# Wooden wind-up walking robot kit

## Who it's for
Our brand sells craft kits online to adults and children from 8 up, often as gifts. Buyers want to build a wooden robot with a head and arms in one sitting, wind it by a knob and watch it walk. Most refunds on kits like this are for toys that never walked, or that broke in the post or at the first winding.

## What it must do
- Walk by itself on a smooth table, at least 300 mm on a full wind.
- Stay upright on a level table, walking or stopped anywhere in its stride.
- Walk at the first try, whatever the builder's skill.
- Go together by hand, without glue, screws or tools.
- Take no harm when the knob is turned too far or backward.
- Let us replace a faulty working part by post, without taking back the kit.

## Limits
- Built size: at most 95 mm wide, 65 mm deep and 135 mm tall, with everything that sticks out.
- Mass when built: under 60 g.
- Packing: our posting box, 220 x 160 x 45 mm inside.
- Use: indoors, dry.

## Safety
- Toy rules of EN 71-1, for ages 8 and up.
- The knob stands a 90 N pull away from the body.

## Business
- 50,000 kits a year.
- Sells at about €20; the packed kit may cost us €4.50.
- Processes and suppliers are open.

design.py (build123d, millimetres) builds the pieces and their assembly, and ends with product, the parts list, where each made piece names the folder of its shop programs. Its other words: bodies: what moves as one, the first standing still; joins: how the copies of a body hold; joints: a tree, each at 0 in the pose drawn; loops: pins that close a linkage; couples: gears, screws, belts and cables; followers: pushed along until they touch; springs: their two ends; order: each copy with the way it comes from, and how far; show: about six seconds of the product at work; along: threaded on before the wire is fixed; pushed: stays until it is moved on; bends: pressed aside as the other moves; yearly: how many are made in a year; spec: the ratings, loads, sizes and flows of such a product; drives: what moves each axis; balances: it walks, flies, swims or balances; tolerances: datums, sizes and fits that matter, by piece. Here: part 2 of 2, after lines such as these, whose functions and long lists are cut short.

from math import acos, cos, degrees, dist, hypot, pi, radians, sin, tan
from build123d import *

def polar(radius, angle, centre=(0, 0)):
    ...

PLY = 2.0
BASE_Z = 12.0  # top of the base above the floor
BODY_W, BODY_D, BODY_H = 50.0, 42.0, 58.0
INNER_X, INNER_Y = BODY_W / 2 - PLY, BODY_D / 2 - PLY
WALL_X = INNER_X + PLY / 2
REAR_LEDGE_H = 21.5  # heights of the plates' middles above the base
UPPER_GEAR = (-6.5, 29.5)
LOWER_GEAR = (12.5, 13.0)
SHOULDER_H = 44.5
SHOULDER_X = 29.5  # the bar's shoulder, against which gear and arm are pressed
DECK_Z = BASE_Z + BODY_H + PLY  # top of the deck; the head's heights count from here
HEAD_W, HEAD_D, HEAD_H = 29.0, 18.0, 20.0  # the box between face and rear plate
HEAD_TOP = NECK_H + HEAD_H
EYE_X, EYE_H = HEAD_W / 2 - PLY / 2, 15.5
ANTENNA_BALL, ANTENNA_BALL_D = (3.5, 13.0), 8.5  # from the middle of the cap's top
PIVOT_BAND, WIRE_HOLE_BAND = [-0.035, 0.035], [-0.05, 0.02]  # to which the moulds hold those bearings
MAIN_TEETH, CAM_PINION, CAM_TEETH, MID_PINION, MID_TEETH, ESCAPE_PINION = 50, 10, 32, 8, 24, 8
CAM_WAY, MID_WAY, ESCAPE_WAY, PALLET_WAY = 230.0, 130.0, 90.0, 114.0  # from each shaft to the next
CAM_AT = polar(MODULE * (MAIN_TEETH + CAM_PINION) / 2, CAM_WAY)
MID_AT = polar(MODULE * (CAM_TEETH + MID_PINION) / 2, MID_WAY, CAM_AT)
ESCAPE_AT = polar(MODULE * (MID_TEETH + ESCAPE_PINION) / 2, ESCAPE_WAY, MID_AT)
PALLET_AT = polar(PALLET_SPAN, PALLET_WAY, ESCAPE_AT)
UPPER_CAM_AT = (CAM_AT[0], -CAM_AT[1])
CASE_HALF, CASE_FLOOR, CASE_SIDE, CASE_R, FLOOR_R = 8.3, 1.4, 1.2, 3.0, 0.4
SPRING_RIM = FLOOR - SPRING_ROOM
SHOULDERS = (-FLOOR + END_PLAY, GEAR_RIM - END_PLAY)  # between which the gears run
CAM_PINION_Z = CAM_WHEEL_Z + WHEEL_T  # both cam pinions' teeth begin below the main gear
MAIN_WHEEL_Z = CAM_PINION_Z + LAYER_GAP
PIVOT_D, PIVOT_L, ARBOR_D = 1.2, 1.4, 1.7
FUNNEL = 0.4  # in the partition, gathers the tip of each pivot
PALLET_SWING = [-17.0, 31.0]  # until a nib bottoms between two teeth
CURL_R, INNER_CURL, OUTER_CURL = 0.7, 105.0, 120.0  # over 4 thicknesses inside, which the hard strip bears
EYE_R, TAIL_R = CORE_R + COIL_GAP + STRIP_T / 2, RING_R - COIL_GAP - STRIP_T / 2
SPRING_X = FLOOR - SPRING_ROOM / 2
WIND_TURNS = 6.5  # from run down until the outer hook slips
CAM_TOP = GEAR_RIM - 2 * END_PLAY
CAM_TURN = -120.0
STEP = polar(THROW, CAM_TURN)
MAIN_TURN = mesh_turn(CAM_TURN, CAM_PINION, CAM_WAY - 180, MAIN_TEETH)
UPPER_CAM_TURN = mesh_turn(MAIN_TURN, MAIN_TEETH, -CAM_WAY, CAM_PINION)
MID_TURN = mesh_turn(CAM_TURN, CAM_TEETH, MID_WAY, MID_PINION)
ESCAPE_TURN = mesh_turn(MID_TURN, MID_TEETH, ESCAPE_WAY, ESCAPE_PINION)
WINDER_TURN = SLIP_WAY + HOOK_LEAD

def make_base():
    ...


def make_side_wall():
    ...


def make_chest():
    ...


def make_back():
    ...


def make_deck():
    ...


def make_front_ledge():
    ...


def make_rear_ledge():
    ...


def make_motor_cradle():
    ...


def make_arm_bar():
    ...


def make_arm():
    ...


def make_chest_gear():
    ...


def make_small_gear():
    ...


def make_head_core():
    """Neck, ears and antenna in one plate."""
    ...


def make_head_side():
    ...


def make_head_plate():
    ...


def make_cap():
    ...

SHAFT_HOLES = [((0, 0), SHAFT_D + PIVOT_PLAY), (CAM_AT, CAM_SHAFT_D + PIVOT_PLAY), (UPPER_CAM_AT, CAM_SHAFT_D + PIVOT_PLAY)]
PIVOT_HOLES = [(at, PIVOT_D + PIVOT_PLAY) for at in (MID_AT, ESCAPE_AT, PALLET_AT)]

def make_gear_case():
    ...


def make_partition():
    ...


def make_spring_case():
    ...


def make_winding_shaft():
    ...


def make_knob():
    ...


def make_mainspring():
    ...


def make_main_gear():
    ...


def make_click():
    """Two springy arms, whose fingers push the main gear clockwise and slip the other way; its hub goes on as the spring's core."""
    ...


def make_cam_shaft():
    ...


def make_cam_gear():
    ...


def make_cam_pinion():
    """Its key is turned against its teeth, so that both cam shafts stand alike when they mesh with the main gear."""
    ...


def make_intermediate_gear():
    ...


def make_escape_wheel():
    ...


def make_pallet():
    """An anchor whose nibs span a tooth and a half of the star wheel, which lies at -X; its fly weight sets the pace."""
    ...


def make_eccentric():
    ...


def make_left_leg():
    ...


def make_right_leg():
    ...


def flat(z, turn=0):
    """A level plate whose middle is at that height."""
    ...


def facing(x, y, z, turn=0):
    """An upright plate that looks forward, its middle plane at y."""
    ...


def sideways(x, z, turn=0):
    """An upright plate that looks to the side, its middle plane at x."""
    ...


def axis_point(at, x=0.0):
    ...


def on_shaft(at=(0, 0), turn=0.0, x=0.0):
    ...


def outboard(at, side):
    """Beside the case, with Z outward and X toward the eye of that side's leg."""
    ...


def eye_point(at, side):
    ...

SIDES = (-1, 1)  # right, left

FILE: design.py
if __name__ == "__main__":
    side_wall, head_side, head_plate, arm = make_side_wall(), make_head_side(), make_head_plate(), make_arm()
    small_gear, chest_gear, eccentric, cam_shaft = make_small_gear(), make_chest_gear(), make_eccentric(), make_cam_shaft()
    assembly = Compound(children=[
        flat(BASE_Z - PLY / 2) * make_base(),  # Base-1
        *[sideways(s * WALL_X, BASE_Z) * side_wall for s in SIDES],  # Side wall
        facing(0, -INNER_Y - PLY / 2, BASE_Z) * make_chest(),  # Chest-1
        facing(0, INNER_Y + PLY / 2, BASE_Z) * make_back(),  # Back-1
        flat(DECK_Z - PLY / 2) * make_deck(),  # Deck-1
        flat(BASE_Z + UPPER_GEAR[1]) * make_front_ledge(),  # Front ledge-1
        flat(BASE_Z + REAR_LEDGE_H, 180) * make_rear_ledge(),  # Rear ledge-1
        flat(BASE_Z + LOWER_GEAR[1]) * make_motor_cradle(),  # Motor cradle-1
        *[facing(x, -BODY_D / 2 - PLY / 2, BASE_Z + h) * chest_gear for x, h in (UPPER_GEAR, LOWER_GEAR)],  # Chest gear
        facing(0, 0, BASE_Z + SHOULDER_H) * make_arm_bar(),  # Arm bar-1
        *[sideways(s * (SHOULDER_X + PLY / 2), BASE_Z + SHOULDER_H, 90) * small_gear for s in SIDES],  # Shoulder gear
        *[sideways(s * (SHOULDER_X + 1.5 * PLY), BASE_Z + SHOULDER_H) * arm for s in SIDES],  # Arm
        facing(0, 0, DECK_Z) * make_head_core(),  # Head core-1
        *[sideways(s * EYE_X, DECK_Z) * head_side for s in SIDES],  # Head side
        *[facing(0, s * (HEAD_D + PLY) / 2, DECK_Z) * head_plate for s in SIDES],  # Head plate
        *[facing(s * EYE_X, -HEAD_D / 2 - 1.5 * PLY, DECK_Z + EYE_H, 90) * small_gear for s in SIDES],  # Eye gear
        flat(DECK_Z + HEAD_TOP + PLY / 2) * make_cap(),  # Cap-1
        on_shaft() * make_gear_case(),  # Gear case-1
        on_shaft() * make_partition(),  # Partition-1
        on_shaft() * make_spring_case(),  # Spring case-1
        on_shaft(turn=WINDER_TURN) * make_winding_shaft(),  # Winding shaft-1
        on_shaft() * make_knob(),  # Knob-1
        on_shaft(turn=WINDER_TURN, x=SPRING_X) * make_mainspring(),  # Mainspring-1
        on_shaft(turn=WINDER_TURN) * make_click(),  # Click-1
        on_shaft(turn=MAIN_TURN) * make_main_gear(),  # Main gear-1
        on_shaft(CAM_AT, CAM_TURN) * make_cam_gear(),  # Cam gear-1
        on_shaft(MID_AT, MID_TURN) * make_intermediate_gear(),  # Intermediate gear-1
        on_shaft(ESCAPE_AT, ESCAPE_TURN) * make_escape_wheel(),  # Escape wheel-1
        on_shaft(PALLET_AT, PALLET_WAY) * make_pallet(),  # Pallet-1
        on_shaft(UPPER_CAM_AT, UPPER_CAM_TURN) * make_cam_pinion(),  # Cam pinion-1
        *[on_shaft(at, CAM_TURN) * cam_shaft for at in (CAM_AT, UPPER_CAM_AT)],  # Cam shaft
        *[outboard(at, s) * eccentric for at in (CAM_AT, UPPER_CAM_AT) for s in SIDES],  # Eccentric
        Pos(0, CAM_AT[0] + STEP[0], 0) * make_right_leg(),  # Right leg-1
        Pos(0, CAM_AT[0] - STEP[0], -2 * STEP[1]) * make_left_leg(),  # Left leg-1
    ])

X, Y, Z = [1, 0, 0], [0, 1, 0], [0, 0, 1]
RIGHT, FRONT = [-1, 0, 0], [0, -1, 0]


def made(names, material, finish, **more):
    return {name: {"folder": name.lower().replace(" ", "_"), "material": material, "finish": finish, **more} for name in names}


def put(copy, way, travel):
    return {"put": [copy], "from": way, "travel": travel}


def hinge(name, on, at, **more):
    return {"name": name, "type": "hinge", "on": on, "moves": name, "at": at, "axis": X, **more}


def held(holes, z, band):
    return [{"at": [*at, z], "size": band} for at, _ in holes]


LEGS = ["right leg", "left leg"]
WALL_MATES = ["Base-1", "Chest-1", "Back-1", "Deck-1", "Front ledge-1", "Rear ledge-1", "Arm bar-1"]

product = {
    "name": "Wooden wind-up walking toy robot",
    "yearly": 50000,
    "pieces": {
        **made(["Base", "Side wall", "Chest", "Back", "Deck", "Front ledge", "Rear ledge", "Motor cradle", "Chest gear", "Arm bar", "Arm",
                "Head core", "Head side", "Head plate", "Cap"], "plywood", "basswood plywood"),
        **made(["Eye gear", "Shoulder gear"], "plywood", "basswood plywood", folder="small_gear"),
        **made(["Gear case", "Partition", "Spring case"], "ABS", "white plastic"),
        **made(["Knob", "Main gear", "Intermediate gear", "Escape wheel", "Eccentric"], "acetal (POM)", "white plastic"),
        **made(["Cam gear", "Cam pinion"], "PA6", "white plastic"),
        **made(["Pallet"], "zinc", "zinc"),
        **made(["Click"], "acetal (POM)", "white plastic", flexible=True),
        **made(["Mainspring"], "spring steel", "steel", flexible=True),
        **made(["Winding shaft"], "bolt steel 23MnB4", "nickel"),
        **made(["Cam shaft"], "bolt steel 23MnB4", "nickel", set=True),
        **made(["Right leg", "Left leg"], "ABS", "black plastic"),
    },
    "bodies": {
        "frame": ["Base-1"],
        "main gear": ["Main gear-1"],
        "winder": ["Winding shaft-1", "Knob-1", "Click-1"],
        "cam shaft": ["Cam shaft-1", "Cam gear-1", "Eccentric-1", "Eccentric-2"],
        "upper cam shaft": ["Cam shaft-2", "Cam pinion-1", "Eccentric-3", "Eccentric-4"],
        "intermediate gear": ["Intermediate gear-1"],
        "escape wheel": ["Escape wheel-1"],
        "pallet": ["Pallet-1"],
        "right leg": ["Right leg-1"],
        "left leg": ["Left leg-1"],
    },
    "joins": [
        *[[f"Side wall-{n}", mate, "press"] for n in (1, 2) for mate in WALL_MATES],
        *[[f"{piece}-{n}", "Arm bar-1", "press"] for n in (1, 2) for piece in ("Shoulder gear", "Arm")],
        *[[mate, "Front ledge-1", "press"] for mate in ("Chest-1", "Chest gear-1")],
        *[[mate, "Motor cradle-1", "press"] for mate in ("Chest-1", "Chest gear-2")],
        *[[mate, "Head core-1", "press"] for mate in ("Deck-1", "Cap-1", "Head side-1", "Head side-2")],
        *[[mate, f"Head side-{n}", "press"] for n in (1, 2) for mate in ("Head plate-1", "Head plate-2", f"Eye gear-{n}")],
        ["Spring case-1", "Gear case-1", "snap"],
        ["Knob-1", "Winding shaft-1", "press"],
        ["Cam gear-1", "Cam shaft-1", "press"],
        ["Cam pinion-1", "Cam shaft-2", "press"],
        *[[f"Cam shaft-{shaft}", f"Eccentric-{n}", "stake"] for shaft, n in ((1, 1), (1, 2), (2, 3), (2, 4))],
    ],
    "joints": [
        hinge("main gear", "frame", axis_point((0, 0))),
        # The click lets the winder turn on without end, one way only; the range is the spring's, with the main gear held
        hinge("winder", "main gear", axis_point((0, 0)), range=[0, 360 * WIND_TURNS], holds_by=["Click-1", "Main gear-1"]),
        hinge("cam shaft", "frame", axis_point(CAM_AT)),
        hinge("upper cam shaft", "frame", axis_point(UPPER_CAM_AT)),
        hinge("intermediate gear", "frame", axis_point(MID_AT)),
        hinge("escape wheel", "frame", axis_point(ESCAPE_AT)),
        hinge("pallet", "frame", axis_point(PALLET_AT), range=PALLET_SWING),
        *[hinge(leg, "cam shaft", eye_point(CAM_AT, s)) for leg, s in zip(LEGS, SIDES)],
    ],
    "loops": [{"between": [leg, "upper cam shaft"], "type": "slot", "at": eye_point(UPPER_CAM_AT, s), "axis": X, "along": Z} for leg, s in zip(LEGS, SIDES)],
    "couples": [
        {"follows": "cam shaft", "drive": "main gear", "ratio": -MAIN_TEETH / CAM_PINION, "between": ["Cam gear-1", "Main gear-1"]},
        {"follows": "upper cam shaft", "drive": "main gear", "ratio": -MAIN_TEETH / CAM_PINION, "between": ["Cam pinion-1", "Main gear-1"]},
        {"follows": "intermediate gear", "drive": "cam shaft", "ratio": -CAM_TEETH / MID_PINION, "between": ["Intermediate gear-1", "Cam gear-1"]},
        {"follows": "escape wheel", "drive": "intermediate gear", "ratio": -MID_TEETH / ESCAPE_PINION, "between": ["Escape wheel-1", "Intermediate gear-1"]},
    ],
    "followers": [{"joint": "pallet", "between": ["Pallet-1", "Escape wheel-1"], "pushed": True}],
    "bends": [["Click-1", "Main gear-1"]],
    "springs": [{"copy": "Mainspring-1", "from": ["frame", axis_point(polar(TAIL_R + CURL_R, WINDER_TURN), SPRING_X)], "to": ["winder", axis_point((0, 0), SPRING_X)]}],
    # The mainspring is the only supply: 27 N mm wound, and the toy stalls at 9, after five turns or 200 mm. There are no cables, boards or sensors.
    "drives": [{"joint": "main gear", "by": ["Mainspring-1", "Main gear-1"], "rated": 0.015, "peak": 0.027, "speed": 120}],
    "balances": True,
    "order": [
        {"put": ["Gear case-1"]},
        {"group": "lower cam", "steps": [{"put": ["Cam shaft-1"]}, put("Cam gear-1", X, 25)]},
        {"group": "upper cam", "steps": [{"put": ["Cam shaft-2"]}, put("Cam pinion-1", X, 25)]},
        # Teeth, pivots, coils and eyes are greased. The case's nest holds both cam shafts alike by their flats while the main gear drops into mesh.
        *[put(copy, X, 30) for copy in ("Intermediate gear-1", "Escape wheel-1", "@lower cam", "Pallet-1", "@upper cam", "Main gear-1")],
        put("Winding shaft-1", X, 60),
        # The spring comes wound down in the coiler's sleeve, its hooks over a notch and the core's gap; a plunger pushes it into the ring's chamfered mouth.
        *[put(f"{piece}-1", X, 30) for piece in ("Click", "Partition", "Mainspring", "Spring case")],
        # Each eccentric goes onto its flat up to the shoulder, and the shaft's end is spun over it.
        put("Right leg-1", RIGHT, 60), put("Eccentric-1", RIGHT, 10), put("Eccentric-3", RIGHT, 10),
        put("Left leg-1", X, 40), put("Eccentric-2", X, 10), put("Eccentric-4", X, 10),
        put("Knob-1", RIGHT, 15),
        put("Base-1", Z, 30),
        put("Side wall-1", Z, 30), put("Side wall-2", Z, 30),
        put("Motor cradle-1", FRONT, 20), put("Front ledge-1", FRONT, 25), put("Rear ledge-1", Y, 25),
        put("Arm bar-1", Z, 30),
        put("Chest-1", FRONT, 10), put("Back-1", Y, 10), put("Deck-1", Z, 10),
        {"group": "head", "steps": [
            {"put": ["Head core-1"]},
            put("Head side-1", RIGHT, 10), put("Head side-2", X, 10),
            put("Head plate-1", FRONT, 10), put("Head plate-2", Y, 10),
            {"put": ["Eye gear-1", "Eye gear-2"], "from": FRONT, "travel": 10},
            {"put": ["Cap-1"], "path": [[0, 0, 8], [ANTENNA_BALL[0], 0, 0], [0, 0, 15]]},
        ]},
        put("@head", Z, 10),
        {"put": ["Chest gear-1", "Chest gear-2"], "from": FRONT, "travel": 10},
        put("Shoulder gear-1", RIGHT, 10), put("Arm-1", RIGHT, 10),
        put("Shoulder gear-2", X, 10), put("Arm-2", X, 10),
    ],
    "show": [
        {"move": {"winder": 720}, "seconds": 2},
        {"move": {"main gear": -450}, "seconds": 4, "steady": True},
    ],
    "tolerances": {
        "Gear case": {"features": held(SHAFT_HOLES, CASE_FLOOR / 2 - CASE_HALF, WIRE_HOLE_BAND) + held(PIVOT_HOLES, CASE_FLOOR / 2 - CASE_HALF, PIVOT_BAND)},
        "Partition": {"features": held(PIVOT_HOLES, SPRING_RIM - FUNNEL, PIVOT_BAND)},
        "Spring case": {"features": held(SHAFT_HOLES, CASE_HALF - CASE_FLOOR / 2, WIRE_HOLE_BAND)},
        "Main gear": {"features": held(SHAFT_HOLES[:1], MAIN_WHEEL_Z, WIRE_HOLE_BAND)},
        **{piece: {"features": [{"at": [PIVOT_D / 2, 0, z], "size": PIVOT_BAND} for z in (SHOULDERS[0] - PIVOT_L / 2, SPRING_RIM - FUNNEL)]}
           for piece in ("Intermediate gear", "Escape wheel", "Pallet")},
        **{piece: {"features": [{"at": [0, 0, (CAM_PINION_Z + CAM_TOP) / 2], "size": PIVOT_BAND}]} for piece in ("Cam gear", "Cam pinion")},
    },
    "spec": {
        "grams": 40,
        "size": [86, 55, 120],
        "loads": [{"on": "Knob-1", "newtons": 90, "way": RIGHT}],
    },
}
